**AC servo motor with holding brake and absolute encoder**

**Who needs it**
- Robot builders, who buy it by catalogue as one axis of an arm and mount and replace it themselves.
- The arm must not drop when power fails. It must know its position at switch-on, with no homing and no battery to change.

**Performance**
- 360 W: 1.15 N m continuous at 3,000 rpm in air of 40 °C; 4.8 N m peak; 6,000 rpm at most.
- Brake: holds 1.3 N m without power; releases at 24 V less 10 %, also when hot.
- Encoder: 16 bits a turn or finer; knows its turn over at least 700 turns, even if moved while off.
- Shaft load: 250 N radially, 20 mm ahead of the mounting face, and 68 N rearward. Bearings last 20,000 h at 3,000 rpm.

**Fits to**
- Machine: 60 mm square face, pilot 50 h7 × 3 mm, four 5.5 mm holes on a 70 mm circle.
- Customer's hub: shaft 14 h6, standing 30 mm out, clear for a 20 mm hub, M5 centre thread.
- Amplifier: three phases, 200 V, 2.8 A continuous, 10.8 A peak; encoder on 5 V and RS-485 by a fixed 4.7 mm cable.
- Power plug: over a 14.5 × 11.5 × 4 mm tower; four poles 3.2 mm apart, two blades each, 5.2 mm apart; four M2 screws on 20 × 14 mm.
- Brake plug: over an 8.5 × 6.5 mm tower; two poles 2.54 mm apart; two M2 screws 19 mm apart.

**Limits**
- 150 mm behind the mounting face; 70 mm wide; plugs and cable on one side only, with the motor's own parts within 45 mm of the axis.
- 2 kg.
- IP67, except where the shaft comes out.

**Volume and making**
- 20,000 a year.
- We are a motor works with machining, grinding, winding, potting and test stands. Regular suppliers do sheet metal, welding, forging, every common kind of casting, extrusion, plastics, rubber, gears, sintering, springs, circuit boards, magnets and cable.

## Design

Stations are millimetres behind the mounting face.

**1. What the loads ask**

The 250 N acts at station -20. With bearings centred at 5 and 98, the front one carries 250 × 118 / 93 = 317 N and the rear one 67 N. A 6003 in front, with a dynamic rating of about 6 kN, gives (6000 / 317)³ million turns, or 38,000 h at 3,000 rpm. The 68 N of thrust, about a fifth of the radial load, barely shortens that. The bearing's 17 mm bore also leaves a shoulder behind the customer's 14 mm seat. At that shoulder the shaft bends at 250 × 15 / 269 = 14 MPa, so the interfaces set its diameters, not strength.

**2. The order along the shaft**

From the front: bearing, motor, brake, rear bearing, encoder. The rear bearing could stand between motor and brake. That shortens the span to about 60 mm, raises the front load to 354 N and needs an extra wall inside the frame. Behind the brake, the bearing shares one casting with brake and encoder.

The front bearing locates the shaft, between the flange's lip and a circlip. The rear 6900 floats against a wave washer. Rearward thrust is held by the front ring's fit on a journal ground to 17.004 to 17.010 mm.

**3. Getting copper into a 56 mm core**

The 60 mm face leaves a 56 mm core in a frame 2 mm thick at its flats. The core is 42 mm long. At the magnets' 16.6 mm radius, 1.15 N m is a shear of 16 kPa, which suits a closed motor.

A one-piece core would be wound by a needle. A 2 mm lane for it takes 14 of each slot's 48 mm². Instead, the twelve teeth are one stamping, joined at the bore by 0.5 mm bridges. Finished coils slide on from outside and a separate yoke shrinks over the teeth. Copper then fills 98 × 0.22 = 21.6 mm², or 45 %, of a slot. The price is some flux leaking through the bridges.

Each coil has 49 turns of 0.53 mm wire, four coils a phase. We estimate 0.5 N m per ampere:
- At 6,000 rpm the motor generates 0.5 / 3 × 628 × 1.73 = 181 V, under the 200 V supply. More turns would soon pass it.
- Peak torque takes 9.6 A before saturation, of the 10.8 A available. Fewer turns would use that up.

**4. A rotor with little cogging**

Ten poles against twelve teeth cog every 6 degrees. The magnets stand in two rows, 3 degrees apart, so the rows' main cogging cancels. At 6,000 rpm each 2.9 g magnet pulls outward with about 17 N. Glue and a 0.15 mm glass tape hold it, and 0.35 mm of air is left outside the tape.

**5. A housing in three lengths**

One die-cast housing would need draft: 1 degree over the frame's 65 mm is 1.1 mm a side, of a 2 mm wall. So the frame is a bored extrusion between two short castings. Four M3 × 100 screws pull all three together. At 0.6 N m each clamps with about 1,000 N, and friction at the joints holds 4,000 × 0.15 × 0.03 = 18 N m against the 4.8.

The core sits 0.09 mm tight in the frame. Warmed by 70 K, the aluminium outgrows the steel by 0.04 mm, so about half the grip remains; a key pin backs it up.

O-rings close both frame joints, the cap and the brake receptacle. The through screws stand outside the seals, in blind threads. The power receptacle is glued and potted, and a rubber bush seals the cable.

**6. A brake that closes by itself**

A permanent-magnet brake is compact, but closes again if its coil is overdriven. Our coil gives 440 ampere-turns cold at 24 V and 280 at 130 °C and 21.6 V, too wide a range for it. Springs have no upper limit.

Six springs press with 135 N. Two lined faces at 19.5 mm radius hold 135 × 0.4 × 2 × 0.0195 = 2.1 N m, and 1.58 N m if friction falls to 0.3. Three spacers, ground to one length, set the 0.2 mm gap and keep the armature from turning. The disc slides on a square hub pressed on the shaft.

**7. Counting turns with no battery**

One shaft geared 700:1 would move 0.5 degrees a turn, while 0.1 mm of backlash at 4.2 mm radius is already 1.4 degrees. A chain of reductions needs more shafts, one behind another. Instead, gears of 27 and 29 teeth both mesh with a 28-tooth centre gear. Their joint position repeats only after 27 × 29 = 783 turns, and all gears lie in one plane.

Each shaft carries a resolver: copper and sheet steel, which bear the heat. The main one has four lobes, so 16 bits a turn ask only 14 bits of each period. A third gear, of 28 teeth, tells which quarter it is in. A steel plate screens them from the brake's field.

A turn shifts the slow gear by 12.4 degrees against the main shaft, so up to 6 may be lost. Seat play of 0.02 mm on a rotor throw of 0.3 mm costs 4, and backlash about 1 more.

**8. Plugs and leads on one side**

Both receptacles and the cable outlet face up. The phase contacts reach through a window in the frame to posts on a ring board that joins the coils. The earth contact is screwed to a bare seat on the frame. The brake's pins plug into a socket on its yoke. Inside the cap the encoder leads have a loop, so the cap can stand 30 mm off while the plug is reached.

**Making, at 20,000 a year**
- Flange and rear casting: die-cast A380, with stock on the seats, which are then turned. Walls are cored and drafted.
- Frame: 6063 extrusion, sawn, bored and milled; a rib becomes the power pad.
- Motor and resolver cores: stamped 0.5 mm electrical steel.
- Shaft: C45, turned, knurled under the core and ground.
- Brake: turned yoke, blanked and ground plate and armature, sintered hub, pressed linings.
- Encoder base and casing: moulded PPS, with the seats machined afterwards.
- Cap and receptacles: moulded flame-retardant PBT. Gears: moulded acetal.
- Contacts: stamped and gilded brass.
- Bought: bearings, magnets, screws, seals, sockets, wire and resin.

**Assembly**
1. Slide the coils on the teeth, shrink the yoke over them and solder the ring board.
2. Shrink the frame on, fit the contacts, test the earth bond and pot.
3. Press the core on the shaft, glue and wrap the magnets, press the brake hub on.
4. Release the built brake with 24 V, pass it over the hub, then press the rear bearing on.
5. Put the front bearing and circlip in the flange, add the frame, and press the rotor in with the inner ring backed by a tube.
6. Slide the casting on; tighten the through screws and the brake's screws.
7. Plug in the brake receptacle, the encoder and the cable; close the cap.
8. Spin the motor once and store the encoder's offsets in its memory.

For service, the cap and encoder come off from behind. A new encoder needs the test stand again, and the potted stator cannot be repaired.

**Check against the brief**
- Interfaces: met as drawn: pilot 49.98 mm in h7's 49.975 to 50, 23.6 mm of straight shaft for the 20 mm hub, and hole circle, towers, blades and M2 threads at the brief's sizes.
- Length 133.5 mm of 150, width 60.2 mm of 70 over the labels, at most 40.6 mm of 45 from the axis, at the flange's corners: met.
- Mass 1.72 kg of 2: met.
- 1.15 N m continuous: to be tested. At 2.3 A, of 2.8, hot copper gives 3 × 2.3² × 1.65 × 1.4 = 37 W, and we expect a housing near 90 °C.
- 4.8 N m peak: to be tested; we expect no margin when hot. Saturation at 10.8 A has to be worked out first; a shortfall asks for a longer core with fewer turns.
- 6,000 rpm: to be tested; 181 V of 200 V, to which the winding's drop under load has yet to be added.
- Shaft loads: stress met: 14 MPa with 9 of peak torsion make 21, doubled at the fillet 42, against about 250 for C45 in fatigue; the front ring's hold against 68 N to be tested.
- Bearing life: fatigue met at 38,000 h against 20,000; grease life at 90 °C to be tested, once a high-temperature grease is specified.
- Brake holding 1.3 N m: met by calculation, down to a friction of 0.25.
- Brake release: to be tested. We expect a pull of 200 N against 135 when hot, and release until the gap has worn to 0.28 mm.
- 700 turns: range met, 783; that errors stay within 6 degrees is to be tested. 16 bits: to be tested.
- IP67: to be tested, with both plugs screwed down.

Weak spots: there is no winding temperature sensor and no lip seal. The amplifier must be shown to protect the winding, or a sensor added; the buyer must say whether oil reaches the shaft, which would call for a seal. The encoder's plug is rated for 105 °C beside a board we expect at 95 °C; if that proves hotter than 105 °C, the plug and its socket must change. The small gears tolerate little error in their centre distances, so their mesh at the limits must be worked out before release.

design.py (build123d, millimetres) builds the pieces and their assembly, and ends with product, the parts list, where each made piece names the folder of its shop programs. Part 1 of 3:

FILE: design.py
"""AC servo motor, 60 mm flange, 200 V, 360 W, with a holding brake and a geared four-resolver absolute encoder.

The motor's own frame: Z along the shaft from the mounting face to the rear, Y up, X to the right as seen from behind.
A station (..._AT) is a distance behind the mounting face.
"""
from functools import cache
from math import acos, cos, degrees, hypot, pi, radians, sin, sqrt, tan

from build123d import *


# ---- Fits and threads
PLAY, SPIGOT_PLAY, MOULD_PLAY = 0.04, 0.08, 0.1  # off a diameter: in a machined seat, on the housing's spigots, in or of a moulding
GRIP, HUB_GRIP, SHRINK = 0.04, 0.03, 0.09  # onto a diameter: pressed, under the sintered hub, and the stator's in its heated frame
JOURNAL = 0.01  # k5, onto a bearing's bore
LEAD_IN = 0.4
STOCK, MOULD_STOCK = 0.5, 0.2  # left for machining: on the castings, and on the encoder's mouldings
PITCH = {1.6: 0.35, 2: 0.4, 2.5: 0.45, 3: 0.5, 5: 0.8}  # ISO 261, coarse
CLEARANCE = {1.6: 1.8, 2: 2.4, 2.5: 2.9, 3: 3.4, 5: 5.5}  # ISO 273
DRILL_POINT = 140
CORD, GROOVE_DEPTH, GROOVE_WIDTH = 1, 0.8, 1.4  # O-rings, squeezed a fifth

# ---- Outline of the body
SQUARE, FLAT, RELIEF_R, EDGE_R = 60, 40, 4, 1
FRAME_AT, CASTING_AT, CAP_AT = 8.5, 73.5, 106
LOBE_OUT, LOBE_ACROSS = 27, 16.5  # a screw in each of the eight lobes
QUARTERS = (0, 90, 180, 270)

# ---- Front flange: IEC-style face, pilot 50 h7, four M5 on a 70 circle
EAR_T, EAR_R, FLANGE_DRAFT = 6, 4.5, 1
MOUNT_CIRCLE, MOUNT_SCREW = 70, 5
PILOT_D, PILOT_H, SHAFT_HOLE_D = 50, 3, 22
ARC_IN, ARC_OUT, ARC_SPAN, ARC_DEPTH = 20, 23.5, 74, 2.5
FRONT_SPIGOT_D, SPIGOT_L, SEAL_FROM_FACE = 55, 4, 1.2
FRONT_BEARING = (17, 35, 10, 22.8)  # 6003: bore, outside, width, over the inner ring
CLIP_T, CLIP_GROOVE_D, CLIP_GROOVE_W = 1.5, 37, 1.6  # DIN 472, 35 x 1.5
BOSS_R, BOSS_END, FLANGE_WEB, FLANGE_RING_R, RIB_T = 21, 12.8, 4, 25, 2.4
TIE_SCREW, TIE_L, TIE_WASHER, TIE_THREAD = 3, 100, (6, 0.5), 6.2  # 4.5 engaged, and 0.9 of full thread to spare under a bottoming tap

# ---- Frame
FRAME_L = CASTING_AT - FRAME_AT
STATOR_D, EXTRUDED_BORE = 56, 54.2
POWER_X, POWER_AT, POWER_PAD, PAD_CORNER_R, PAD_FOOT_R = -7.5, 62, (25, 18.5, 3), 1.5, 1  # the pad of the power receptacle
PLUG_SCREW, PLUG_THREAD, POWER_PLUG_SCREWS = 2, 3.2, (20, 14)  # blind threads, into which the plugs are screwed down
EDGE_RUN_OUT, RUN_OUT_R = 12.5, 1  # the rounding of the frame's edge ends ahead of the pad
WINDOW, WINDOW_MIDDLE, POCKET_R = (10.2, 10.4), (1.5, -0.8), 2.1  # round the live contacts, and filled with resin
EARTH_X, EARTH_WELL_D, EARTH_SEAT, EARTH_SCREW, EARTH_L, EARTH_WASHER = -8.45, 6.2, 4.1, 3, 6, (5.5, 0.45)  # from the pad's middle; the seat is bare
KEY_X, KEY_AT, KEY_TIP, KEY_D, KEY_L = -3, 55.8, 27.2, 2, 4  # a pin that clocks the stator
LABEL_T, LABEL_AT = 0.1, 39.5
RATING_LABEL, APPROVAL_LABEL = (21, 28.5, 1), (23, 9, 2)  # along, across, corner

# ---- Stator: 12 teeth
TEETH, SHEET, STATOR_SHEETS, STATOR_AT = 12, 0.5, 84, 17.5
STATOR_L = SHEET * STATOR_SHEETS
BORE_D, BRIDGE = 34.2, 0.5
TOOTH_W, SHOE_W, SHOE_R, YOKE_R, TOOTH_END_R, TOOTH_END_W = 4.4, 7, 18, 24.8, 25.8, 2.4
PAPER_T, PAPER_OUT, PAPER_PLAY = 0.2, 0.5, 0.05  # the slot liners
BOBBIN_WALL, SADDLE_T, SADDLE_R, STACK_PLAY, COIL_END = 0.8, 0.9, 0.5, 0.1, 3.2
WIRE_D, LEAD_R, LEAD_ANGLE = 0.6, 20.5, 7.5  # over the enamel
RESIN_AT, RESIN_TO, RING_BOARD_AT, BOARD_T = 13, 67.3, 64, 1
RING_BOARD_ID, RING_BOARD_OD, COIL_HOLE, PHASE_HOLE = 36, 54, 0.8, 1.1
POST_D, POST_L, POST_R = 1, 2.6, 25.5

# ---- Rotor: 10 poles in two staggered rows
POLES, ROTOR_SHEETS, ROTOR_AT, STAGGER = 10, 88, 16.5, 3
CORE_BORE, CORE_FLAT_R, MAGNET_W, MAGNET_T, MAGNET_EDGE, WRAP_T = 18, 14, 8.4, 2.6, 1, 0.15
ROTOR_L = SHEET * ROTOR_SHEETS

# ---- Shaft: end 14 h6 x 30 with an M5 centre thread
SHAFT_D, SHAFT_OUT, SHAFT_USABLE, END_CHAMFER, SHOULDER_R = 14, 30, 25, 0.6, 0.8
END_SCREW, END_THREAD, END_SINK_D = 5, 12, 7.6
COLLAR_D, NECK_D, HUB_SEAT_D, TAIL_D, STUB_D = 21, 16.5, 13, 12, 6
REAR_BEARING, REAR_BEARING_AT = (10, 22, 6, 13.8), 95  # 6900
STUB_AT, STUB_THREAD, STUB_SINK_D = 103.2, 9.5, 3.8
KNURL_FROM, KNURL_TO, KNURL_PITCH, KNURL_CRESTS = ROTOR_AT + 1, ROTOR_AT + ROTOR_L, 0.5, (18.12, 18.18)  # a straight knurl carries the core's torque
JOURNAL_LIMITS, HUB_SEAT_LIMITS = (-0.006, 0), (-0.002, 0.006)  # the front bearing's fit holds the thrust, and the hub's (s5) the brake's torque
DOG_FLAT, DOG_L = 3.2, 1.8  # a flat behind the rear bearing drives the encoder's shaft

# ---- Brake: spring applied, 24 V
PLATE_AT, PLATE_T, PLATE_D, PLATE_HOLE, PLATE_SINK_D = 67.8, 2.5, 51.6, 26, 4
LINING_T, LINING_ID, DISC_T, DISC_D, DISC_PLAY = 1, 36, 1, 42, 0.08
ARMATURE_T, ARMATURE_HOLE, HUB_RELIEF, BRAKE_GAP, BRAKE_D, YOKE_PLAY = 3, 14, (23.5, 1), 0.2, 52, 0.12
HUB_AT, HUB_L, HUB_FLATS, HUB_R, HUB_LEAD_IN, PUNCH_LAND = 67, 6, 17, 3, 0.5, 0.15
YOKE_L, YOKE_BORE, POCKET_IN, POCKET_OUT, POCKET_DEPTH, BEARING_RELIEF = 18, 13.5, 13.6, 21, 15, (17, 0.7)
BRAKE_SCREW, BRAKE_SCREW_R, BRAKE_SCREW_ANGLES, SPACER_D, SPACER_BORE, GUIDE_PLAY = 2, 23.2, (30, 150, 270), 3.8, 2.2, 0.15
PLATE_SCREW_L, YOKE_SCREW_L, BRAKE_THREAD = 12, 14, 5
YOKE_SCREW_R, YOKE_SCREW_ANGLES = 22.9, (35, 145, 270)  # uneven, so that the brake goes in only with its socket up
SPRINGS, SPRING_R, SPRING_D, SPRING_WIRE, SPRING_COILS, SPRING_FITTED, SPRING_FREE, SPRING_HOLE = 6, 23.5, 3.2, 0.6, 9, 9, 11.7, 3.4
BRAKE_LEAD_Y, BRAKE_LEAD_HOLE, BRAKE_SOCKET, BRAKE_SOCKET_Y = 17, 3, (5.1, 2.5, 4.6), 24.6
TAIL_ROOM_W = 4.4  # keeps the yoke clear of the socket's soldered tails, and leaves the socket its two shoulders
DISC_AT = PLATE_AT + PLATE_T
ARMATURE_AT = DISC_AT + 2 * LINING_T + DISC_T
YOKE_AT = ARMATURE_AT + ARMATURE_T + BRAKE_GAP
SPACER_L = YOKE_AT - DISC_AT  # ground to 0.01, as the armature is and the disc once it is lined: this sets the gap

# ---- Rear casting, measured from its joint with the frame
CASTING_L, CASTING_DRAFT = CAP_AT - CASTING_AT, 0.5
CAVITY_R, CAVITY_FLOOR, REGISTER_L = 26.2, 27, 2
YOKE_SEAT = YOKE_AT + YOKE_L - CASTING_AT
REAR_BOSS_R, COLUMN_R, WASHER_ROOM, LIP_HOLE_D = 14, 2.6, 1, 17
CASTING_WALL, LOBE_FLOOR = 1.5, 12
RECESS_D, RECESS_FLOOR = 52, 31
HEAD_NOTCH_W, HEAD_NOTCH_DEPTH = 6.6, 2.5
PAD_X, PAD_W, PAD_FROM, PAD_H, BRAKE_PLUG_SCREWS = 2.5, 23, 88, 1.2, 19
CAP_SCREW, CAP_SCREW_L, CAP_THREAD = 2.5, 12, 5.3

# ---- Receptacles
POWER_TOWER, POWER_STEP = (14.5, 11.5, 4), 1
POWER_FLANGE, WING_D, BAR_ROOM = (15.5, 16, 1.2), 7, (12.4, 9.8)  # sunk flush in the pad
POLE_PITCH, ROW_PITCH, SOCKET_W, SOCKET_L, SOCKET_DEPTH, SOCKET_FLOOR = 3.2, 5.2, 2.2, 4.1, 2.8, 1
BLADE_T, BLADE_W = 0.6, 1.2
BAR_W, TAIL_W, TAIL_AT, TAIL_END = 1.2, 1.3, 65.3, 23.3  # the tails reach down to the ring board's posts
STEM_W, BEND_R, EYE_D, EYE_HOLE = 3, 0.6, 5.8, 3.2  # the earth contact
BRAKE_PLUG_AT, BRAKE_BASE, BRAKE_TOWER, BRAKE_EARS, BRAKE_PITCH = 94, (15.5, 9, 2), (8.5, 6.5, 7), (6.1, 2.4), 2.54
SMALL_SCREW, SMALL_THREAD = 1.6, 3.6
BRAKE_WAY_D, BRAKE_SEAL, LINER_WALL, LINER_L, PIN_W, PIN_ENGAGED = 4.5, 5, 0.25, 4.8, 0.64, 3.4

# ---- Cap
CAP_T, CAP_H, CAP_WALL, CAP_DRAFT = 7.5, 27.5, 1.8, 1.5
DOME_R, DOME_TOP_R, DOME_FOOT_R, DISH_D, DISH_DEPTH, PIP_D = 23, 2.6, 1.5, 25, 0.8, 3
CAP_ROOM_R, CAP_LIP_H, CAP_SEAL, LOBE_WALL = 25.1, 1.2, 53, 1.1
OUTLET_W, OUTLET_TOP, OUTLET_END, OUTLET_AT, OUTLET_ROOM = 14, 28, 25.5, 17, 5
CLAMP_T, CLAMP_L, CLAMP_SCREWS, CLAMP_PILOT, CLAMP_SCREW_L = 2, 16, (9.6, 11.6), 1.4, 7
CABLE_D, BUSH_D, BUSH_H, BUSH_RIM_D, BUSH_RIM_T = 4.7, 6.6, 4.5, 8.6, 1
SLEEVE_OVER_CABLE = 5.6
BUSH_BORE = 4.3  # squeezed a sixth by the cable, to whose jacket it is glued

# ---- Encoder, measured from the foot of its base
ENCODER_AT, BASE_D, BASE_WALL, BASE_DECK, BASE_RIM = 103.5, 40, 2, 7, 1
BASE_EAR_R, BASE_EAR_W, BASE_EAR_T, BASE_SCREW, BASE_THREAD = 22.5, 4.6, 2.5, 2, 4.3
SHIELD_Z, SHIELD_T, SHIELD_HOLE = 0.5, 1, 11
INSULATOR_T, INSULATOR_OVER, INSULATOR_R, COIL_BUILD, TIP_BACK, RING_IN, RING_OUT = 0.8, 0.1, 0.3, 0.6, 0.1, 0.35, 0.45  # the ring is measured from the yoke's inside
MAIN_D, MAIN_YOKE_R, MAIN_BORE, MAIN_TEETH, MAIN_TOOTH_W, MAIN_SHEETS, MAIN_PEG = 28, 12.5, 16, 16, 1.2, 5, (1, 1.6)
MAIN_LOBES, MAIN_ROTOR_R, MAIN_LOBE_H, MAIN_FLAT = 4, 7.2, 0.5, 3.2
MAIN_Z = BASE_DECK - INSULATOR_T - MAIN_SHEETS * SHEET
SLEEVE_D, SLEEVE_SEAT_D, SLEEVE_GEAR_D, SLEEVE_L, SLEEVE_SOCKET, SLEEVE_BORE, SLEEVE_SCREW = 10, 7.5, 5, 11.2, 2.5, 3.2, 3
MODULE, PRESSURE_ANGLE, BACKLASH, GEAR_Z, GEAR_W, CENTRE_TEETH = 0.3, 20, 0.1, 8.4, 2, 28
ROOT_DEPTH = 1.65  # in modules; deep, round roots keep the mating tips free when the acetal is hot
MESH_PLAY, CENTRE_HUB = 0.06, (6.6, 2.7)  # onto the centre distance, for the mouldings' scatter and the acetal's growth when hot
SIDE_GEARS = {"Sector": (28, 270), "Fast": (27, 30), "Slow": (29, 150)}  # teeth, direction from the centre
SIDE_BEARING, SIDE_BEARING_Z = (3, 7, 3, 4.3), 11.6  # 683, two stacked
SIDE_GEAR_D, SIDE_COLLAR_D, SIDE_TIP_D, SIDE_FLAT, SIDE_END_Z = 2.8, 4, 2, 0.75, 21.9  # the gear's seat is knurled, and still passes the bearings
SMALL_D, SMALL_YOKE_R, SMALL_BORE, SMALL_TOOTH_W, SMALL_SHEETS, SMALL_Z, SMALL_PEG = 13, 5.4, 4.9, 1.8, 4, 19.5, (1.6, 2.9)
SMALL_ROTOR_D, SMALL_THROW, SMALL_EAR, SMALL_LEAD_R, SMALL_LEAD_ANGLES = 3.9, 0.3, (0.8, 1.6), 4.55, (-90, -10, 10, 90)
SEAT_PLAY = 0.02  # of a small stator and of its bearings: 4 degrees of error at worst, where the turn count bears 6
CASING_D, CASING_H, CASING_ROOM_R, CASING_DECK, CASING_FLOOR, CASING_TOP = 37.5, 16.5, 16.5, 9.6, 10.8, 14.2
CASING_REGISTER_L, CASING_LEAD_IN = 4, 0.2
CASING_SCREW_R, CASING_SCREW_ANGLES, CASING_PILOT, CASING_HOLE, CASING_SCREW_L = 16, (60, 180, 300), 1.85, 2.4, 22
MAIN_LEAD_R, MAIN_LEAD_ANGLE, SIGNAL_PIN, SIGNAL_HOLE, SIGNAL_PITCH = 14.4, 210, 0.5, 0.7, 2
HEADER, HEADER_PIN_L, HEADER_SOCKET_H, LUG_W = (4, 6, 1.5), 14, 4.3, 6.4  # two rows of three
ENCODER_BOARD_D, SOCKET_Y, SOCKET_SIZE = 38, 12, (7, 5.35, 3.15)  # Molex Pico-Clasp, five ways
ENCODER_BOARD_Z = BASE_DECK + CASING_H

ON_FLOOR = (Align.CENTER, Align.CENTER, Align.MIN)
HANGING = (Align.CENTER, Align.CENTER, Align.MAX)


def polar(r, angle):
    return r * cos(radians(angle)), r * sin(radians(angle))


def slope(angle):
    return tan(radians(angle))


def round_the_body(x, y):
    return [(x, y), (-y, x), (-x, -y), (y, -x)]


def centre_distance(teeth):
    return MODULE * (CENTRE_TEETH + teeth) / 2 + MESH_PLAY


MOUNT_HOLES = [polar(MOUNT_CIRCLE / 2, 45 + a) for a in QUARTERS]
TIE_HOLES = round_the_body(LOBE_OUT, -LOBE_ACROSS)
CAP_HOLES = round_the_body(LOBE_OUT, LOBE_ACROSS)
BRAKE_HOLES = [polar(BRAKE_SCREW_R, a) for a in BRAKE_SCREW_ANGLES]
YOKE_HOLES = [polar(YOKE_SCREW_R, a) for a in YOKE_SCREW_ANGLES]
SPRING_HOLES = [polar(SPRING_R, 360 * k / SPRINGS) for k in range(SPRINGS)]
BASE_HOLES = [(BASE_EAR_R, 0), (-BASE_EAR_R, 0)]
CASING_HOLES = [polar(CASING_SCREW_R, a) for a in CASING_SCREW_ANGLES]
SIDE_AXES = {name: polar(centre_distance(teeth), angle) for name, (teeth, angle) in SIDE_GEARS.items()}
POWER_PLUG_HOLES = [(i * POWER_PLUG_SCREWS[0] / 2, j * POWER_PLUG_SCREWS[1] / 2) for i in (-1, 1) for j in (-1, 1)]
BRAKE_PLUG_HOLES = [(i * BRAKE_PLUG_SCREWS / 2, 0) for i in (-1, 1)]
POWER_POLES = {pole: POLE_PITCH * (k - 1.5) for k, pole in enumerate("EUVW")}
PHASE_POSTS = {phase: (x := POWER_X + POWER_POLES[phase] + (BLADE_T + POST_D) / 2, sqrt(POST_R ** 2 - x ** 2)) for phase in "UVW"}  # each beside its contact's tail
BRAKE_EAR_HOLES = [(BRAKE_EARS[0], -BRAKE_EARS[1]), (-BRAKE_EARS[0], BRAKE_EARS[1])]
CLAMP_HOLES = [(i * CLAMP_SCREWS[0] / 2, j * CLAMP_SCREWS[1] / 2) for i in (-1, 1) for j in (-1, 1)]
COIL_HOLES = [polar(LEAD_R, 360 * k / TEETH + side * LEAD_ANGLE) for k in range(TEETH) for side in (-1, 1)]
SMALL_PINS = [polar(SMALL_LEAD_R, a) for a in SMALL_LEAD_ANGLES]
HEADER_PINS = [(i * SIGNAL_PITCH, j * SIGNAL_PITCH) for i in (-0.5, 0.5) for j in (-1, 0, 1)]
SMALL_LEAD_HOLES = {name: [tuple(Vector(SIDE_AXES[name]) + Vector(pin).rotate(Axis.Z, angle))[:2] for pin in SMALL_PINS] for name, (_, angle) in SIDE_GEARS.items()}
MAIN_LEAD_HOLES = [tuple(Vector(MAIN_LEAD_R + x, y).rotate(Axis.Z, MAIN_LEAD_ANGLE))[:2] for x, y in HEADER_PINS]
ON_HEADER = Rot(0, 0, MAIN_LEAD_ANGLE) * Pos(MAIN_LEAD_R, 0)
OVER = Rot(180, 0, 0)
UPRIGHT = Rot(-90, 0, 0)  # stands a piece on the motor's top: its z up, its y toward the shaft end


# ---- Sketches and cutters that several pieces share
def half_section(points, radius=0, rounded=()):
    """(radius, z) points as a sketch to revolve; the points numbered in rounded take the radius."""
    with BuildSketch(Plane.XZ) as sketch:
        Polygon(*points, align=None)
        if rounded:
            fillet([v for v in sketch.vertices() if any(hypot(v.X - points[k][0], v.Y - points[k][1]) < 1e-6 for k in rounded)], radius)
    return sketch.sketch


def body_outline(z=0):
    with BuildSketch(Plane.XY.offset(z)) as sketch:
        Rectangle(SQUARE, FLAT)
        Rectangle(FLAT, SQUARE)
        fillet([v for v in sketch.vertices() if max(abs(v.X), abs(v.Y)) > FLAT / 2 + 1], EDGE_R)
        fillet([v for v in sketch.vertices() if max(abs(v.X), abs(v.Y)) < FLAT / 2 + 1], RELIEF_R)
    return sketch.sketch


def lobe_pockets(inside_r, wall, corner, boss=0):
    """What is left of the eight lobes inside their wall, outside a circle and beside the bosses of the cap's screws."""
    with BuildSketch() as sketch:
        with PolarLocations(0, 2, angular_range=180):
            Rectangle(SQUARE - 2 * wall, FLAT - 2 * wall)
        Circle(inside_r, mode=Mode.SUBTRACT)
        if boss:
            with PolarLocations(0, 4):
                with Locations((LOBE_OUT + boss, LOBE_ACROSS + boss)):
                    Rectangle(4 * boss, 4 * boss, mode=Mode.SUBTRACT)
        fillet(sketch.vertices(), corner)
    return sketch.sketch


def annulus(inside, outside, z=0):
    with BuildSketch(Plane.XY.offset(z)) as sketch:
        Circle(outside / 2)
        Circle(inside / 2, mode=Mode.SUBTRACT)
    return sketch.sketch


def drill_depth(size, thread):
    """To the end of the full diameter under a blind thread."""
    return thread + 2 * PITCH[size]


@cache
def tapped_hole(size, thread):
    """A blind thread with its mouth at z = 0, pointing down."""
    core, floor = (size - PITCH[size]) / 2, -drill_depth(size, thread)
    with BuildPart() as hole:
        revolve(half_section([(0, 0), (size / 2, 0), (size / 2, -thread), (core, -thread), (core, floor), (0, floor - core / slope(DRILL_POINT / 2))]), Axis.Z)
    return hole.part


def spigot_section(d, face, way):
    """What is turned away round a spigot that stands on a face, with its O-ring groove and lead-in."""
    r, far, groove = (d - SPIGOT_PLAY) / 2, SQUARE, d / 2 - GROOVE_DEPTH
    points = [(far, 0), (r, 0), (r, SEAL_FROM_FACE), (groove, SEAL_FROM_FACE), (groove, SEAL_FROM_FACE + GROOVE_WIDTH), (r, SEAL_FROM_FACE + GROOVE_WIDTH),
              (r, SPIGOT_L - LEAD_IN), (r - LEAD_IN, SPIGOT_L), (BOSS_R + 2, SPIGOT_L), (BOSS_R + 2, SPIGOT_L + 1), (far, SPIGOT_L + 1)]
    return half_section([(x, face + way * z) for x, z in points])


# ---- Housing
FRONT_SEAT = [(FRONT_BEARING[1] / 2 + LEAD_IN, BOSS_END), (FRONT_BEARING[1] / 2, BOSS_END - LEAD_IN), (FRONT_BEARING[1] / 2, 0),
              (FRONT_BEARING[1] / 2 - 2.5, 0), (FRONT_BEARING[1] / 2 - 2.5, -STOCK), (SHAFT_HOLE_D / 2, -STOCK), (SHAFT_HOLE_D / 2, -PILOT_H - STOCK)]


@cache
def flange_casting():
    seat, spigot, hole = FRONT_BEARING[1] / 2, FRONT_SPIGOT_D / 2, SHAFT_HOLE_D / 2 - STOCK
    nose, back, end = -PILOT_H - STOCK, FRAME_AT + STOCK, BOSS_END + STOCK
    with BuildPart() as casting:
        with BuildSketch(Plane.XY.offset(-STOCK)):
            RectangleRounded(SQUARE, SQUARE, EAR_R)
        extrude(amount=back + STOCK, taper=FLANGE_DRAFT)
        # reliefs behind the four ears
        with BuildSketch(Plane.XY.offset(back)):
            with GridLocations(SQUARE, SQUARE, 2, 2):
                RectangleRounded(SQUARE - FLAT + 0.2, SQUARE - FLAT + 0.2, RELIEF_R)
        extrude(amount=EAR_T - back, taper=3, mode=Mode.SUBTRACT)
        # pilot and spigot
        revolve(half_section([(0, nose), (PILOT_D / 2 + STOCK - 0.1, nose), (PILOT_D / 2 + STOCK + 0.1, -STOCK), (0, -STOCK)]), Axis.Z)
        revolve(half_section([(0, back), (spigot + STOCK + 0.1, back), (spigot + STOCK - 0.1, end), (0, end)]), Axis.Z)
        # cored ring round the bearing boss, and the boss's bore
        revolve(half_section([(BOSS_R - 0.3, end), (BOSS_R + 0.3, FLANGE_WEB), (FLANGE_RING_R - 0.3, FLANGE_WEB), (FLANGE_RING_R + 0.3, end)], 1, (1, 2)), Axis.Z, mode=Mode.SUBTRACT)
        revolve(half_section([(0, end), (seat - 0.25, end), (seat - 0.8, STOCK), (hole, STOCK), (hole - 0.25, nose), (0, nose)]), Axis.Z, mode=Mode.SUBTRACT)
        with BuildSketch(Plane.XY.offset(FLANGE_WEB - 1)):
            with PolarLocations((BOSS_R + FLANGE_RING_R) / 2, 4, 45):
                Rectangle(FLANGE_RING_R - BOSS_R + 3, RIB_T + 0.6)
        extrude(amount=FRAME_AT - FLANGE_WEB + 1, taper=3)
        # four arc grooves in the pilot's face
        with BuildSketch(Plane.XY.offset(nose)):
            add(annulus(2 * ARC_IN, 2 * ARC_OUT))
            with PolarLocations(ARC_OUT, 4, 45):
                Rectangle(ARC_OUT, 2 * ARC_OUT * sin(radians(45 - ARC_SPAN / 2)), mode=Mode.SUBTRACT)
        extrude(amount=ARC_DEPTH + STOCK, taper=5, mode=Mode.SUBTRACT)
    return casting.part


def make_front_flange():
    pilot = (PILOT_D - PLAY / 2) / 2
    with BuildPart() as flange:
        add(flange_casting())
        revolve(half_section([(0, -PILOT_H), (pilot - LEAD_IN, -PILOT_H), (pilot, LEAD_IN - PILOT_H), (pilot, 0), (SQUARE, 0), (SQUARE, -PILOT_H - 1), (0, -PILOT_H - 1)]), Axis.Z, mode=Mode.SUBTRACT)
        revolve(spigot_section(FRONT_SPIGOT_D, FRAME_AT, 1), Axis.Z, mode=Mode.SUBTRACT)
        revolve(half_section([(0, BOSS_END + 1), (BOSS_R + 1, BOSS_END + 1), (BOSS_R + 1, BOSS_END), *FRONT_SEAT, (0, -PILOT_H - STOCK)]), Axis.Z, mode=Mode.SUBTRACT)
        with Locations((0, 0, FRONT_BEARING[2])):
            Cylinder(CLIP_GROOVE_D / 2, CLIP_GROOVE_W, align=ON_FLOOR, mode=Mode.SUBTRACT)
        with Locations(*MOUNT_HOLES):
            Cylinder(CLEARANCE[MOUNT_SCREW] / 2, EAR_T, align=ON_FLOOR, mode=Mode.SUBTRACT)
        with Locations(*[(x, y, FRAME_AT) for x, y in TIE_HOLES]):
            add(tapped_hole(TIE_SCREW, TIE_THREAD), mode=Mode.SUBTRACT)
    return flange.part


FRAME_BORE = [(STATOR_D / 2 + LEAD_IN, FRAME_L), (STATOR_D / 2, FRAME_L - 2 * LEAD_IN), (STATOR_D / 2, STATOR_AT - FRAME_AT),
              (FRONT_SPIGOT_D / 2, STATOR_AT - FRAME_AT), (FRONT_SPIGOT_D / 2, 2 * LEAD_IN), (FRONT_SPIGOT_D / 2 + LEAD_IN, 0)]


ON_POWER_PAD = Pos(POWER_X, SQUARE / 2 + POWER_PAD[2], POWER_AT - FRAME_AT) * UPRIGHT


def power_flange(grow=0):
    """The receptacle's flange, with the wing that covers the earth screw."""
    with BuildSketch() as sketch:
        RectangleRounded(POWER_FLANGE[0] + 2 * grow, POWER_FLANGE[1] + 2 * grow, POCKET_R)
        with Locations((EARTH_X / 2, 0)):
            SlotCenterToCenter(-EARTH_X, WING_D + 2 * grow)
    return sketch.sketch


@cache
def power_ways():
    """The window and the earth screw's well, under the flange."""
    with BuildPart() as ways:
        with BuildSketch(Plane.XY.offset(-POWER_FLANGE[2])):
            with Locations(WINDOW_MIDDLE):
                RectangleRounded(*WINDOW, POCKET_R)
        extrude(amount=-7)
        with BuildSketch(Plane.XY.offset(-POWER_FLANGE[2])):
            with Locations((EARTH_X / 2, 0)):
                SlotCenterToCenter(-EARTH_X, EARTH_WELL_D)
        extrude(amount=POWER_FLANGE[2] - EARTH_SEAT)
    return ways.part


def power_pad():
    """What is left of a rib of the extrusion, flush with the side of its lobe; z = 0 is its top."""
    width, length, height = POWER_PAD
    with BuildPart() as pad:
        with Locations((0, EDGE_RUN_OUT, -height)):
            Box(width + 4 * PAD_FOOT_R, EDGE_RUN_OUT + CASTING_AT - POWER_AT, EDGE_R, align=(Align.CENTER, Align.MAX, Align.MAX))
        with BuildSketch():
            RectangleRounded(width, length, PAD_CORNER_R)
        extrude(amount=-height)
        fillet(pad.faces().filter_by(Axis.Z).sort_by(Axis.Z)[1].inner_wires()[0].edges(), PAD_FOOT_R)
        split(bisect_by=Plane.YZ.offset(-width / 2))
        with BuildPart(mode=Mode.PRIVATE) as run_out:
            with BuildSketch(Plane.XZ):
                Rectangle(RUN_OUT_R + EDGE_R, EDGE_R, align=(Align.MIN, Align.MAX))
                with Locations((RUN_OUT_R + EDGE_R, -EDGE_R)):
                    Circle(EDGE_R, mode=Mode.SUBTRACT)
            revolve(axis=Axis.Z)
        with Locations((-width / 2 - RUN_OUT_R, EDGE_RUN_OUT, -height)):
            add(run_out.part, mode=Mode.SUBTRACT)
    return pad.part


def make_frame():
    with BuildPart() as frame:
        with BuildSketch():
            add(body_outline())
            with Locations(*TIE_HOLES):
                Circle(CLEARANCE[TIE_SCREW] / 2, mode=Mode.SUBTRACT)
        extrude(amount=FRAME_L)
        add(ON_POWER_PAD * power_pad())
        revolve(half_section([(0, FRAME_L), *FRAME_BORE, (0, 0)]), Axis.Z, mode=Mode.SUBTRACT)
        extrude(ON_POWER_PAD * power_flange(MOULD_PLAY / 2), -POWER_FLANGE[2], mode=Mode.SUBTRACT)
        with Locations(ON_POWER_PAD):
            add(power_ways(), mode=Mode.SUBTRACT)
            with Locations(*POWER_PLUG_HOLES):
                add(tapped_hole(PLUG_SCREW, PLUG_THREAD), mode=Mode.SUBTRACT)
            # these two holes open into the bore, under the flange and the resin
            with Locations((EARTH_X, 0, -EARTH_SEAT)):
                Cylinder(EARTH_SCREW / 2, EARTH_L + 2, align=HANGING, mode=Mode.SUBTRACT)
            with Locations((KEY_X - POWER_X, POWER_AT - KEY_AT)):
                Cylinder(KEY_D / 2, KEY_L + 2, align=HANGING, mode=Mode.SUBTRACT)
    return frame.part


SEAT_FROM = REAR_BEARING_AT - CASTING_AT
SEAT_TO = SEAT_FROM + REAR_BEARING[2] + WASHER_ROOM
BASE_SEAT = ENCODER_AT - CASTING_AT
REGISTER = [(CAVITY_R + LEAD_IN, -SPIGOT_L), (CAVITY_R, 2 * LEAD_IN - SPIGOT_L), (CAVITY_R, YOKE_SEAT - REGISTER_L), (BRAKE_D / 2, YOKE_SEAT - REGISTER_L + LEAD_IN),
            (BRAKE_D / 2, YOKE_SEAT), (REAR_BOSS_R + 1, YOKE_SEAT)]
REAR_SEAT = [(REAR_BEARING[1] / 2 + LEAD_IN, SEAT_FROM), (REAR_BEARING[1] / 2, SEAT_FROM + LEAD_IN), (REAR_BEARING[1] / 2, SEAT_TO), (LIP_HOLE_D / 2, SEAT_TO), (LIP_HOLE_D / 2, BASE_SEAT + STOCK)]
RECESS = [(RECESS_D / 2 + LEAD_IN / 4, CASTING_L), (RECESS_D / 2, CASTING_L - LEAD_IN), (RECESS_D / 2, RECESS_FLOOR), (BASE_D / 2 + LEAD_IN / 2, RECESS_FLOOR),
          (BASE_D / 2, RECESS_FLOOR - LEAD_IN / 2), (BASE_D / 2, BASE_SEAT), (LIP_HOLE_D / 2 - 1, BASE_SEAT)]


def on_pad(x, y):
    return Pos(PAD_X + x, SQUARE / 2 + PAD_H, BRAKE_PLUG_AT - CASTING_AT - y) * UPRIGHT


@cache
def rear_casting_blank():
    back, nose = CASTING_L + STOCK, -SPIGOT_L - STOCK
    seat, hole, cavity = REAR_BEARING[1] / 2, LIP_HOLE_D / 2 - STOCK, CAVITY_R - 0.4
    with BuildPart() as casting:
        extrude(body_outline(back), -back - STOCK, taper=CASTING_DRAFT)
        revolve(half_section([(0, nose), (STATOR_D / 2 + STOCK - 0.1, nose), (STATOR_D / 2 + STOCK + 0.1, -STOCK), (0, -STOCK)]), Axis.Z)
        # pad of the brake receptacle
        with BuildPart():
            with BuildSketch(Plane.XY.offset(back)):
                with Locations((PAD_X, SQUARE / 2)):
                    Rectangle(PAD_W + 0.6, 2 * (PAD_H + STOCK + 0.2))
            pad = extrude(amount=PAD_FROM - CASTING_AT - back, taper=1)
            fillet(pad.edges().group_by(Axis.Z)[0].filter_by(Axis.Y), PAD_CORNER_R)
        # room for the brake, round the bearing boss
        room = [(0, nose), (cavity, nose), (cavity - 0.6, CAVITY_FLOOR), (REAR_BOSS_R + 0.45, CAVITY_FLOOR), (REAR_BOSS_R, SEAT_FROM),
                (seat - 0.25, SEAT_FROM), (seat - 0.75, SEAT_TO - STOCK), (hole, SEAT_TO - STOCK), (hole - 0.25, BASE_SEAT + STOCK), (0, BASE_SEAT + STOCK)]
        revolve(half_section(room, 1, (2, 3)), Axis.Z, mode=Mode.SUBTRACT)
        # pockets that core the lobes out
        mouths, floors = [Pos(0, 0, z) * lobe_pockets(STATOR_D / 2 + STOCK + 0.2 + lean, CASTING_WALL + lean, 1.5 - lean) for z, lean in ((-STOCK, 0), (LOBE_FLOOR, 0.35))]
        for mouth in mouths.faces():
            loft([mouth, floors.faces().sort_by_distance(mouth.center())[0]], ruled=True, mode=Mode.SUBTRACT)
        # columns stand under the brake's screws and the encoder's
        with Locations(*[(x, y, CAVITY_FLOOR + 1) for x, y in YOKE_HOLES]):
            Cone(COLUMN_R, COLUMN_R + 0.5, CAVITY_FLOOR + 1 - YOKE_SEAT + STOCK, align=HANGING)
        with Locations(*[(x, y, CAVITY_FLOOR + 1) for x, y in BASE_HOLES]):
            Cone(COLUMN_R - 0.4, COLUMN_R, 4.5, align=HANGING)
        # recess for the encoder
        recess = [(0, back), (RECESS_D / 2 - 0.3, back), (RECESS_D / 2 - 0.7, RECESS_FLOOR + STOCK), (BASE_D / 2 - STOCK, RECESS_FLOOR + STOCK), (BASE_D / 2 - STOCK - 0.2, BASE_SEAT + STOCK), (0, BASE_SEAT + STOCK)]
        revolve(half_section(recess), Axis.Z, mode=Mode.SUBTRACT)
    return casting.part


def make_rear_casting():
    with BuildPart() as casting:
        add(rear_casting_blank())
        revolve(spigot_section(STATOR_D, 0, -1), Axis.Z, mode=Mode.SUBTRACT)
        revolve(half_section([*REGISTER, (REGISTER[-1][0], REGISTER[0][1])]), Axis.Z, mode=Mode.SUBTRACT)
        revolve(half_section([(0, SEAT_FROM), *REAR_SEAT, (0, BASE_SEAT + STOCK)]), Axis.Z, mode=Mode.SUBTRACT)
        revolve(half_section([(0, CASTING_L + 1), (SQUARE, CASTING_L + 1), (SQUARE, CASTING_L), *RECESS, (0, BASE_SEAT)]), Axis.Z, mode=Mode.SUBTRACT)
        # through screws, their heads sunk in open notches
        with Locations(*TIE_HOLES):
            Cylinder(CLEARANCE[TIE_SCREW] / 2, CASTING_L, align=ON_FLOOR, mode=Mode.SUBTRACT)
        with BuildSketch(Plane.XY.offset(CASTING_L)):
            with PolarLocations(0, 4):
                with Locations((LOBE_OUT + HEAD_NOTCH_W / 2, -LOBE_ACROSS - HEAD_NOTCH_W / 2)):
                    RectangleRounded(2 * HEAD_NOTCH_W, 2 * HEAD_NOTCH_W, HEAD_NOTCH_W / 2)
        extrude(amount=-HEAD_NOTCH_DEPTH, mode=Mode.SUBTRACT)
        with Locations(*[(x, y, CASTING_L) for x, y in CAP_HOLES]):
            add(tapped_hole(CAP_SCREW, CAP_THREAD), mode=Mode.SUBTRACT)
        with Locations(*[(x, y, RECESS_FLOOR) for x, y in YOKE_HOLES]):
            Cylinder(CLEARANCE[BRAKE_SCREW] / 2, RECESS_FLOOR - YOKE_SEAT, align=HANGING, mode=Mode.SUBTRACT)
        with Locations(*[(x, y, RECESS_FLOOR) for x, y in BASE_HOLES]):
            add(tapped_hole(BASE_SCREW, BASE_THREAD), mode=Mode.SUBTRACT)
        # the brake receptacle's face, the way for its pins, its threads and those of its plug
        with Locations(on_pad(0, 0)):
            Box(SQUARE, SQUARE, 2, align=ON_FLOOR, mode=Mode.SUBTRACT)
            Cylinder(BRAKE_WAY_D / 2, 9, align=HANGING, mode=Mode.SUBTRACT)
        with Locations(*[on_pad(x, y) for x, y in BRAKE_EAR_HOLES]):
            add(tapped_hole(SMALL_SCREW, SMALL_THREAD), mode=Mode.SUBTRACT)
        with Locations(*[on_pad(x, y) for x, y in BRAKE_PLUG_HOLES]):
            add(tapped_hole(PLUG_SCREW, PLUG_THREAD), mode=Mode.SUBTRACT)
    return casting.part


ON_OUTLET = Pos(0, OUTLET_TOP, OUTLET_AT) * UPRIGHT


@cache
def cap_room():
    """The inside of the cap, with the way for the leads under the outlet."""
    lean, under = slope(CAP_DRAFT), CAP_T - CAP_WALL
    wall, roof, dish = DOME_R - CAP_WALL, CAP_H - CAP_WALL, DISH_D / 2 + CAP_WALL / 2
    with BuildPart() as room:
        revolve(half_section([(0, -CAP_LIP_H), (CAP_ROOM_R, -CAP_LIP_H), (CAP_ROOM_R - 0.1, under), (wall + lean * CAP_WALL, under), (wall - lean * (roof - CAP_T), roof),
                              (dish + DISH_DEPTH, roof), (dish, roof - DISH_DEPTH), (0, roof - DISH_DEPTH)], 0.9, (2, 3, 4)), Axis.Z)
        with BuildSketch(Plane.XY.offset(under - 1)):
            with Locations((0, CAP_ROOM_R - 1 - OUTLET_ROOM / 2)):
                RectangleRounded(OUTLET_ROOM + 0.4, OUTLET_ROOM + 1, 0.8)
        extrude(amount=OUTLET_END - CAP_WALL - under + 1, taper=1)
    return room.part


def cap_pockets():
    return lobe_pockets(CAP_SEAL / 2 + CORD + GROOVE_WIDTH + 0.05, LOBE_WALL, 0.4, CLEARANCE[CAP_SCREW] / 2 + LOBE_WALL)


def make_cap():
    top_r, groove = DOME_R - slope(CAP_DRAFT) * (CAP_H - CAP_T), CAP_SEAL / 2 + GROOVE_WIDTH / 2 - 0.1
    with BuildPart() as cap:
        extrude(body_outline(), CAP_T, taper=CAP_DRAFT)
        fillet(cap.edges().group_by(Axis.Z)[-1], 0.6)
        # dome, with its dish and the pip of the gate
        with BuildSketch(Plane.XZ) as dome:
            Polygon((0, CAP_T - 1), (DOME_R + 2 * DOME_FOOT_R, CAP_T - 1), (DOME_R + 2 * DOME_FOOT_R, CAP_T), (DOME_R, CAP_T), (top_r, CAP_H), (DISH_D / 2 + DISH_DEPTH / 2, CAP_H),
                    (DISH_D / 2 - DISH_DEPTH / 2, CAP_H - DISH_DEPTH), (PIP_D / 2 + 0.2, CAP_H - DISH_DEPTH), (PIP_D / 2, CAP_H), (0, CAP_H), align=None)
            fillet(dome.vertices().sort_by_distance((top_r, CAP_H, 0))[0], DOME_TOP_R)
            fillet(dome.vertices().sort_by_distance((DOME_R, CAP_T, 0))[0], DOME_FOOT_R)
        revolve(axis=Axis.Z)
        # outlet block
        with BuildSketch(Plane.XY.offset(CAP_T - 1)):
            Polygon((-OUTLET_W / 2 - 0.3, DOME_R - 4), (OUTLET_W / 2 + 0.3, DOME_R - 4), (OUTLET_W / 2 + 0.1, OUTLET_TOP), (-OUTLET_W / 2 - 0.1, OUTLET_TOP), align=None)
        with BuildSketch(Plane.XY.offset(OUTLET_END)):
            Polygon((-OUTLET_W / 2, DOME_R - 4), (OUTLET_W / 2, DOME_R - 4), (OUTLET_W / 2 - 0.2, OUTLET_TOP), (0.2 - OUTLET_W / 2, OUTLET_TOP), align=None)
        loft(ruled=True)
        # locating lip, room inside, O-ring groove
        Cylinder((RECESS_D - 3 * MOULD_PLAY) / 2, CAP_LIP_H, align=HANGING)
        add(cap_room(), mode=Mode.SUBTRACT)
        extrude(annulus(2 * groove - GROOVE_WIDTH, 2 * groove + GROOVE_WIDTH), GROOVE_DEPTH, mode=Mode.SUBTRACT)
        # screw holes, and pockets that core the lobes out
        with Locations(*CAP_HOLES):
            Cone(CLEARANCE[CAP_SCREW] / 2 + 0.1, CLEARANCE[CAP_SCREW] / 2, CAP_T, align=ON_FLOOR, mode=Mode.SUBTRACT)
        extrude(cap_pockets(), CAP_T - CAP_WALL, taper=0.6, mode=Mode.SUBTRACT)
        # cable hole and the clamp's pilot holes
        with Locations(ON_OUTLET):
            Cone(CABLE_D / 2 + 0.1, CABLE_D / 2 + 0.15, OUTLET_TOP - CAP_ROOM_R + 2.5, align=HANGING, mode=Mode.SUBTRACT)
            with Locations(*CLAMP_HOLES):
                Cone(CLAMP_PILOT / 2 - 0.04, CLAMP_PILOT / 2 + 0.04, CLAMP_SCREW_L - CLAMP_T + 0.6, align=HANGING, mode=Mode.SUBTRACT)
    return cap.part


def make_cable_clamp():
    with BuildPart() as clamp:
        with BuildSketch():
            RectangleRounded(OUTLET_W, CLAMP_L, 1.5)
            Circle(BUSH_D / 2, mode=Mode.SUBTRACT)
            with Locations(*CLAMP_HOLES):
                Circle(1, mode=Mode.SUBTRACT)
        extrude(amount=CLAMP_T)
        Cylinder(BUSH_RIM_D / 2 + 0.3, 0.8 * BUSH_RIM_T, align=ON_FLOOR, mode=Mode.SUBTRACT)
    return clamp.part


def make_cable_bush():
    with BuildPart() as bush:
        revolve(half_section([(BUSH_BORE / 2, 0), (BUSH_RIM_D / 2, 0), (BUSH_RIM_D / 2, BUSH_RIM_T), (BUSH_D / 2, BUSH_RIM_T), (BUSH_D / 2, CLAMP_T), (BUSH_D / 2 - 0.1, BUSH_H), (BUSH_BORE / 2, BUSH_H)]), Axis.Z)
    return bush.part


def label(along, across, corner):
    with BuildPart() as film:
        with BuildSketch():
            RectangleRounded(along, across, corner)
        extrude(amount=LABEL_T)
    return film.part


def make_rating_label():
    return label(*RATING_LABEL)


def make_approval_label():
    return label(*APPROVAL_LABEL)


# ---- Receptacles
POWER_CEILING = POWER_TOWER[2] - SOCKET_DEPTH - SOCKET_FLOOR
POWER_BLADES, POWER_REACH = (-ROW_PITCH / 2, ROW_PITCH / 2), SOCKET_FLOOR + SOCKET_DEPTH - 0.7
EARTH_DROP, EYE_OUT = POWER_CEILING + EARTH_SEAT, POWER_POLES["E"] - BLADE_T / 2 - EARTH_X  # to the eye's underside, and to its middle
ON_EDGE = Plane((-BLADE_T / 2, 0, 0), x_dir=(0, 1, 0), z_dir=(1, 0, 0)).location
POWER_CONTACTS = {pole: Pos(x, 0, POWER_CEILING) * ON_EDGE for pole, x in POWER_POLES.items()}
BRAKE_CONTACTS = [Pos(side * BRAKE_PITCH / 2, 0, GROOVE_DEPTH) * ON_EDGE for side in (-1, 1)]
EARTH_STACK = [Pos(EARTH_X, 0, BLADE_T + z - EARTH_SEAT) for z in (0, EARTH_WASHER[1])]  # washer, screw


def bar_room():
    """The well in which the contacts' bars lie."""
    with BuildPart() as room:
        with BuildSketch(Plane.XY.offset(POWER_CEILING)):
            RectangleRounded(*BAR_ROOM, 0.6)
        extrude(amount=-POWER_CEILING - POWER_FLANGE[2])
    return room.part


def make_power_receptacle():
    width, length, height = POWER_TOWER
    with BuildPart() as receptacle:
        extrude(power_flange(), -POWER_FLANGE[2])
        # the step centres the plug's seal
        with BuildSketch():
            RectangleRounded(width + 0.8, length + 0.8, 1.4)
        extrude(amount=POWER_STEP, taper=1)
        with BuildSketch():
            RectangleRounded(width, length, 1)
        extrude(amount=height, taper=1)
        # eight sockets, each with a slot for its blade
        with BuildSketch(Plane.XY.offset(height)):
            with GridLocations(POLE_PITCH, ROW_PITCH, len(POWER_POLES), 2):
                Rectangle(SOCKET_W, SOCKET_L)
        extrude(amount=-SOCKET_DEPTH, taper=1, mode=Mode.SUBTRACT)
        with GridLocations(POLE_PITCH, ROW_PITCH, len(POWER_POLES), 2):
            Box(BLADE_T, BLADE_W - 2 * GRIP, height, align=ON_FLOOR, mode=Mode.SUBTRACT)
        # keyways in the rear wall
        with Locations((-POLE_PITCH, -length / 2, height), (POLE_PITCH, -length / 2, height)):
            Box(1, 0.8, 2, align=HANGING, mode=Mode.SUBTRACT)
        add(bar_room(), mode=Mode.SUBTRACT)
    return receptacle.part


def contact_outline(blades, reach, bar, tail, tail_w, tail_l):
    """Blades stand at y = 0 on a bar (from, to, height); the tail hangs under it."""
    with BuildSketch() as outline:
        with Locations((bar[0], 0)):
            Rectangle(bar[1] - bar[0], bar[2], align=(Align.MIN, Align.MAX))
        with Locations((tail, 0)):
            Rectangle(tail_w, tail_l, align=(Align.CENTER, Align.MAX))
        with Locations(*[(x, 0) for x in blades]):
            Rectangle(BLADE_W, reach, align=(Align.CENTER, Align.MIN))
        chamfer(outline.vertices().group_by(Axis.Y)[-1], 0.3)
    return outline.sketch


def make_power_contact():
    tail = POWER_AT - TAIL_AT - TAIL_W / 2
    with BuildPart() as contact:
        extrude(contact_outline(POWER_BLADES, POWER_REACH, (tail - TAIL_W / 2, (ROW_PITCH + BLADE_W) / 2, BAR_W), tail, TAIL_W, SQUARE / 2 + POWER_PAD[2] + POWER_CEILING - TAIL_END), BLADE_T)
    return contact.part


def earth_outline(stem):
    return contact_outline(POWER_BLADES, POWER_REACH, (-(ROW_PITCH + BLADE_W) / 2, (ROW_PITCH + BLADE_W) / 2, BAR_W), 0, STEM_W, stem)


def make_earth_contact():
    """Its stem is bent to an eye, which is screwed to the frame."""
    stem = EARTH_DROP - BLADE_T - BEND_R
    with BuildPart() as contact:
        extrude(earth_outline(stem), BLADE_T)
        revolve(contact.faces().sort_by(Axis.Y)[0], Axis((0, -stem, -BEND_R), (1, 0, 0)), 90)
        with BuildSketch(Plane.XZ.offset(EARTH_DROP)):
            with Locations((0, -BEND_R)):
                Rectangle(STEM_W, EYE_OUT - BEND_R, align=(Align.CENTER, Align.MAX))
            with Locations((0, -EYE_OUT)):
                Circle(EYE_D / 2)
                Circle(EYE_HOLE / 2, mode=Mode.SUBTRACT)
            split(bisect_by=Plane.XZ.offset(BEND_R))
        extrude(amount=-BLADE_T)
    return contact.part


def make_brake_contact():
    """Its tail is a pin, which plugs into the socket on the brake's yoke."""
    pin = SQUARE / 2 + PAD_H + GROOVE_DEPTH - BRAKE_SOCKET_Y + PIN_ENGAGED
    with BuildPart() as contact:
        extrude(contact_outline((0,), BRAKE_TOWER[2] - 2, (-BLADE_W, BLADE_W, GROOVE_DEPTH), 0, PIN_W, pin), BLADE_T)
    return contact.part


def make_brake_receptacle():
    width, length, height = BRAKE_TOWER
    with BuildPart() as receptacle:
        with BuildSketch():
            RectangleRounded(*BRAKE_BASE[:2], 2)
            with Locations(*BRAKE_EAR_HOLES):
                Circle(CLEARANCE[SMALL_SCREW] / 2, mode=Mode.SUBTRACT)
        extrude(amount=BRAKE_BASE[2])
        with BuildSketch(Plane.XY.offset(BRAKE_BASE[2])):
            RectangleRounded(width, length, 1.4)
        extrude(amount=height - BRAKE_BASE[2], taper=1)
        with BuildSketch(Plane.XY.offset(height)):
            RectangleRounded(width - 2.6, length - 2.6, 0.6)
        extrude(amount=BRAKE_BASE[2] + 0.4 - height, taper=1, mode=Mode.SUBTRACT)
        # seat of the O-ring, and slots for the blades
        Cylinder(BRAKE_SEAL / 2 + CORD + 0.15, GROOVE_DEPTH, align=ON_FLOOR, mode=Mode.SUBTRACT)
        with GridLocations(BRAKE_PITCH, 0, 2, 1):
            Box(BLADE_T, BLADE_W - 2 * GRIP, height, align=ON_FLOOR, mode=Mode.SUBTRACT)
    return receptacle.part


def make_brake_potting():
    """Seals and holds the two contacts, inside the O-ring"""
    with BuildPart() as resin:
        Cylinder(BRAKE_SEAL / 2 - 0.2, GROOVE_DEPTH, align=ON_FLOOR)
        with Locations(*BRAKE_CONTACTS):
            add(make_brake_contact(), mode=Mode.SUBTRACT)
    return resin.part


# ---- Stator
def tooth_end(back=0):
    """The wedge that seats in the yoke, drawn back toward the axis."""
    return [(YOKE_R - back, -TOOTH_W / 2), (TOOTH_END_R - back, -TOOTH_END_W / 2), (TOOTH_END_R - back, TOOTH_END_W / 2), (YOKE_R - back, TOOTH_W / 2)]

def make_tooth_lamination():
    with BuildPart() as sheet:
        with BuildSketch():
            Circle(BORE_D / 2 + BRIDGE)
            with PolarLocations(0, TEETH):
                Polygon((SHOE_R - 2, -SHOE_W / 2), (SHOE_R - 0.8, -SHOE_W / 2), (SHOE_R, -TOOTH_W / 2), *tooth_end(),
                        (SHOE_R, TOOTH_W / 2), (SHOE_R - 0.8, SHOE_W / 2), (SHOE_R - 2, SHOE_W / 2), align=None)
            Circle(BORE_D / 2, mode=Mode.SUBTRACT)
        extrude(amount=SHEET)
    return sheet.part


def make_yoke_lamination():
    """Warmed to 180 C, the yoke drops over the teeth with 0.03 of play, and shrinks onto them while a mandrel holds the bore round."""
    with BuildPart() as sheet:
        with BuildSketch():
            Circle((STATOR_D + SHRINK) / 2)
            RegularPolygon(YOKE_R, TEETH, major_radius=False, rotation=180 / TEETH, mode=Mode.SUBTRACT)
            with PolarLocations(0, TEETH):
                Polygon(*tooth_end(GRIP / 2), align=None, mode=Mode.SUBTRACT)
            # notch for the frame's key pin
            with Locations((KEY_X, KEY_TIP - 0.1)):
                Rectangle(KEY_D + 0.1, KEY_D, align=(Align.CENTER, Align.MIN), mode=Mode.SUBTRACT)
        extrude(amount=SHEET)
    return sheet.part


# A coil, its two slot liners and the two ends of its bobbin lie with x along the tooth and z along the shaft; z = 0 is the core's middle.
COIL_IN, COIL_OUT = SHOE_R + PAPER_PLAY + PAPER_T, YOKE_R - PAPER_PLAY - PAPER_T
COIL_HOLLOW = (TOOTH_W + 2 * (PAPER_PLAY + PAPER_T), STATOR_L + 2 * (STACK_PLAY + SADDLE_T))
SLOT_SIDES = [Location(), OVER]
BOBBIN_ENDS = [side * Pos(0, 0, STATOR_L / 2 + STACK_PLAY) for side in SLOT_SIDES]


def coil_side(r):
    """How far from its tooth's middle a coil may reach at radius r."""
    return r * slope(180 / TEETH) - (PAPER_PLAY + PAPER_T) / cos(pi / TEETH)


def make_slot_liner():
    """Folded shut round one side of a coil, so that two papers part it from the next phase."""
    with BuildPart() as liner:
        with BuildSketch():
            window = Polygon((COIL_IN, COIL_HOLLOW[0] / 2), (COIL_OUT, COIL_HOLLOW[0] / 2), (COIL_OUT, coil_side(COIL_OUT)), (COIL_IN, coil_side(COIL_IN)), align=None)
            offset(amount=PAPER_T)
            add(window, mode=Mode.SUBTRACT)
        extrude(amount=STATOR_L / 2 + PAPER_OUT, both=True)
    return liner.part


def saddle(width, height, radius, start, end):
    """A bar along x that lies on z = 0, with round shoulders for the wire."""
    with BuildPart() as bar:
        with BuildSketch(Plane.YZ.offset(start)) as section:
            Rectangle(width, height, align=(Align.CENTER, Align.MIN))
            fillet(section.vertices().group_by(Axis.Y)[-1], radius)
        extrude(amount=end - start)
    return bar.part


def make_bobbin():
    """One end of a bobbin: a saddle between two flanges. The outer one has the shape of the tooth's end, and leads the yoke on."""
    height, flange = SADDLE_T + COIL_END, COIL_IN - PAPER_T
    with BuildPart() as bobbin:
        with BuildSketch():
            Polygon((COIL_OUT, -TOOTH_W / 2), *tooth_end(PAPER_PLAY), (COIL_OUT, TOOTH_W / 2), align=None)
        extrude(amount=height, taper=0.5)
        chamfer(bobbin.edges().group_by(Axis.Z)[-1].sort_by(Axis.X)[-3:], LEAD_IN / 2, 3 * LEAD_IN, reference=bobbin.faces().sort_by(Axis.Z)[-1])
        with BuildSketch():
            with Locations((flange, 0)):
                Rectangle(BOBBIN_WALL + 0.1, SHOE_W, align=(Align.MAX, Align.CENTER))
        extrude(amount=height, taper=0.5)
        add(saddle(TOOTH_W - 0.1, SADDLE_T, SADDLE_R, flange - 0.1, COIL_OUT + 0.1))
    return bobbin.part


@cache
def coil_bulk():
    """A coil without its hollow; both its ends stand up through the ring board."""
    with BuildPart() as coil:
        for r in (COIL_IN, COIL_OUT):
            build = min(coil_side(r) - COIL_HOLLOW[0] / 2, COIL_END)
            with BuildSketch(Plane.YZ.offset(r)):
                RectangleRounded(2 * coil_side(r), COIL_HOLLOW[1] + 2 * build, build + SADDLE_R)
        loft(ruled=True)
        with BuildSketch(Plane.XY.offset(COIL_HOLLOW[1] / 2 + 1)):
            with Locations(*COIL_HOLES[:2]):
                Circle(WIRE_D / 2)
        extrude(amount=RING_BOARD_AT + BOARD_T + 0.5 - STATOR_AT - STATOR_L / 2 - COIL_HOLLOW[1] / 2 - 1)
    return coil.part


def make_stator_coil():
    """49 turns of 0.53 wire in six layers, where 51 fit; 1.65 ohms a phase. It is wound on an arbor with its bobbin and liners, and baked to hold its shape."""
    with BuildPart() as coil:
        add(coil_bulk())
        with BuildSketch(Plane.YZ):
            RectangleRounded(*COIL_HOLLOW, SADDLE_R)
        extrude(amount=YOKE_R, mode=Mode.SUBTRACT)
    return coil.part


def on_tooth(k):
    return Pos(0, 0, STATOR_AT + STATOR_L / 2) * Rot(0, 0, 360 * k / TEETH)


def make_potting():
    """Epoxy, cast in the frame round a mandrel. It encases the coils, the ring board with all its joints, the contacts and the earth screw; z = 0 is the mounting face."""
    inside, core_end, pad = BORE_D / 2 + 0.05, STATOR_AT + STATOR_L, Pos(0, 0, FRAME_AT) * ON_POWER_PAD
    with BuildPart() as wound:
        add(coil_bulk())
        with Locations(*BOBBIN_ENDS):
            add(make_bobbin())
    with BuildPart() as ways:
        with Locations(pad):
            add(power_ways())
            add(bar_room())
        Cylinder((STATOR_D + SHRINK) / 2, core_end, align=ON_FLOOR, mode=Mode.SUBTRACT)
        with Locations((0, 0, RESIN_TO)):
            Cylinder(STATOR_D / 2, SPIGOT_L, align=ON_FLOOR, mode=Mode.SUBTRACT)
    with BuildPart() as resin:
        extrude(annulus(2 * inside, FRONT_SPIGOT_D, RESIN_AT), STATOR_AT - RESIN_AT)
        extrude(annulus(2 * inside, STATOR_D, core_end), RESIN_TO - core_end)
        with BuildSketch(Plane.XY.offset(STATOR_AT)):
            with PolarLocations(SHOE_R + 0.05, TEETH, 180 / TEETH):
                Rectangle(0.7, 1.6)
        extrude(amount=STATOR_L)
        add(ways.part)
        with BuildSketch(Plane.XY.offset(STATOR_AT - PAPER_OUT)):
            RegularPolygon(COIL_OUT + PAPER_T, TEETH, major_radius=False, rotation=180 / TEETH)
            RegularPolygon(COIL_IN - PAPER_T, TEETH, major_radius=False, rotation=180 / TEETH, mode=Mode.SUBTRACT)
        extrude(amount=STATOR_L + 2 * PAPER_OUT, mode=Mode.SUBTRACT)
        with Locations(*[on_tooth(k) for k in range(TEETH)]):
            add(wound.part, mode=Mode.SUBTRACT)
        extrude(annulus(RING_BOARD_ID, RING_BOARD_OD, RING_BOARD_AT), BOARD_T, mode=Mode.SUBTRACT)
        with Locations(*[(x, y, RING_BOARD_AT) for x, y in PHASE_POSTS.values()]):
            Cylinder(PHASE_HOLE / 2, POST_L, align=ON_FLOOR, mode=Mode.SUBTRACT)
        with Locations(*[pad * POWER_CONTACTS[phase] for phase in PHASE_POSTS]):
            add(make_power_contact(), mode=Mode.SUBTRACT)
        add(pad * POWER_CONTACTS["E"] * make_earth_contact(), mode=Mode.SUBTRACT)
        with Locations(pad * EARTH_STACK[1]):
            add(button_screw(EARTH_SCREW, EARTH_L), mode=Mode.SUBTRACT)
            Cylinder(EARTH_WASHER[0] / 2, EARTH_WASHER[1] + BLADE_T, align=HANGING, mode=Mode.SUBTRACT)
    return resin.part


def make_ring_board():
    with BuildPart() as board:
        with BuildSketch():
            add(annulus(RING_BOARD_ID, RING_BOARD_OD))
            with Locations(*COIL_HOLES):
                Circle(COIL_HOLE / 2, mode=Mode.SUBTRACT)
            with Locations(*PHASE_POSTS.values()):
                Circle(PHASE_HOLE / 2, mode=Mode.SUBTRACT)
        extrude(amount=BOARD_T)
    return board.part


# ---- Rotor
SHAFT_END_AT = ENCODER_AT + SLEEVE_SOCKET
SHAFT_STEPS = [  # diameter, from, to, lead-in; front to rear
    (SHAFT_D, -SHAFT_OUT, SHAFT_USABLE - SHAFT_OUT, END_CHAMFER),
    (FRONT_BEARING[0] + JOURNAL, SHAFT_USABLE - SHAFT_OUT, FRONT_BEARING[2], LEAD_IN),
    (COLLAR_D, FRONT_BEARING[2], ROTOR_AT, 0.2),
    (CORE_BORE + GRIP, ROTOR_AT, ROTOR_AT + ROTOR_L + 1, LEAD_IN),
    (NECK_D, ROTOR_AT + ROTOR_L + 1, HUB_AT, 0.2),
    (HUB_SEAT_D + HUB_GRIP, HUB_AT, HUB_AT + HUB_L + 1, 0.2),
    (TAIL_D, HUB_AT + HUB_L + 1, REAR_BEARING_AT, 0.2),
    (REAR_BEARING[0] + JOURNAL, REAR_BEARING_AT, STUB_AT, LEAD_IN),
    (STUB_D - PLAY / 2, STUB_AT, SHAFT_END_AT, 0.3)]


def shaft_outline():
    """(radius, z) from the front end to the rear: each step has its lead-in on the side away from the collar."""
    points = []
    for d, start, end, lead in SHAFT_STEPS:
        points += [(d / 2 - lead, start), (d / 2, start + lead)] if start <= FRONT_BEARING[2] else [(d / 2, start)]
        points += [(d / 2, end - lead), (d / 2 - lead, end)] if start >= FRONT_BEARING[2] else [(d / 2, end)]
    return points
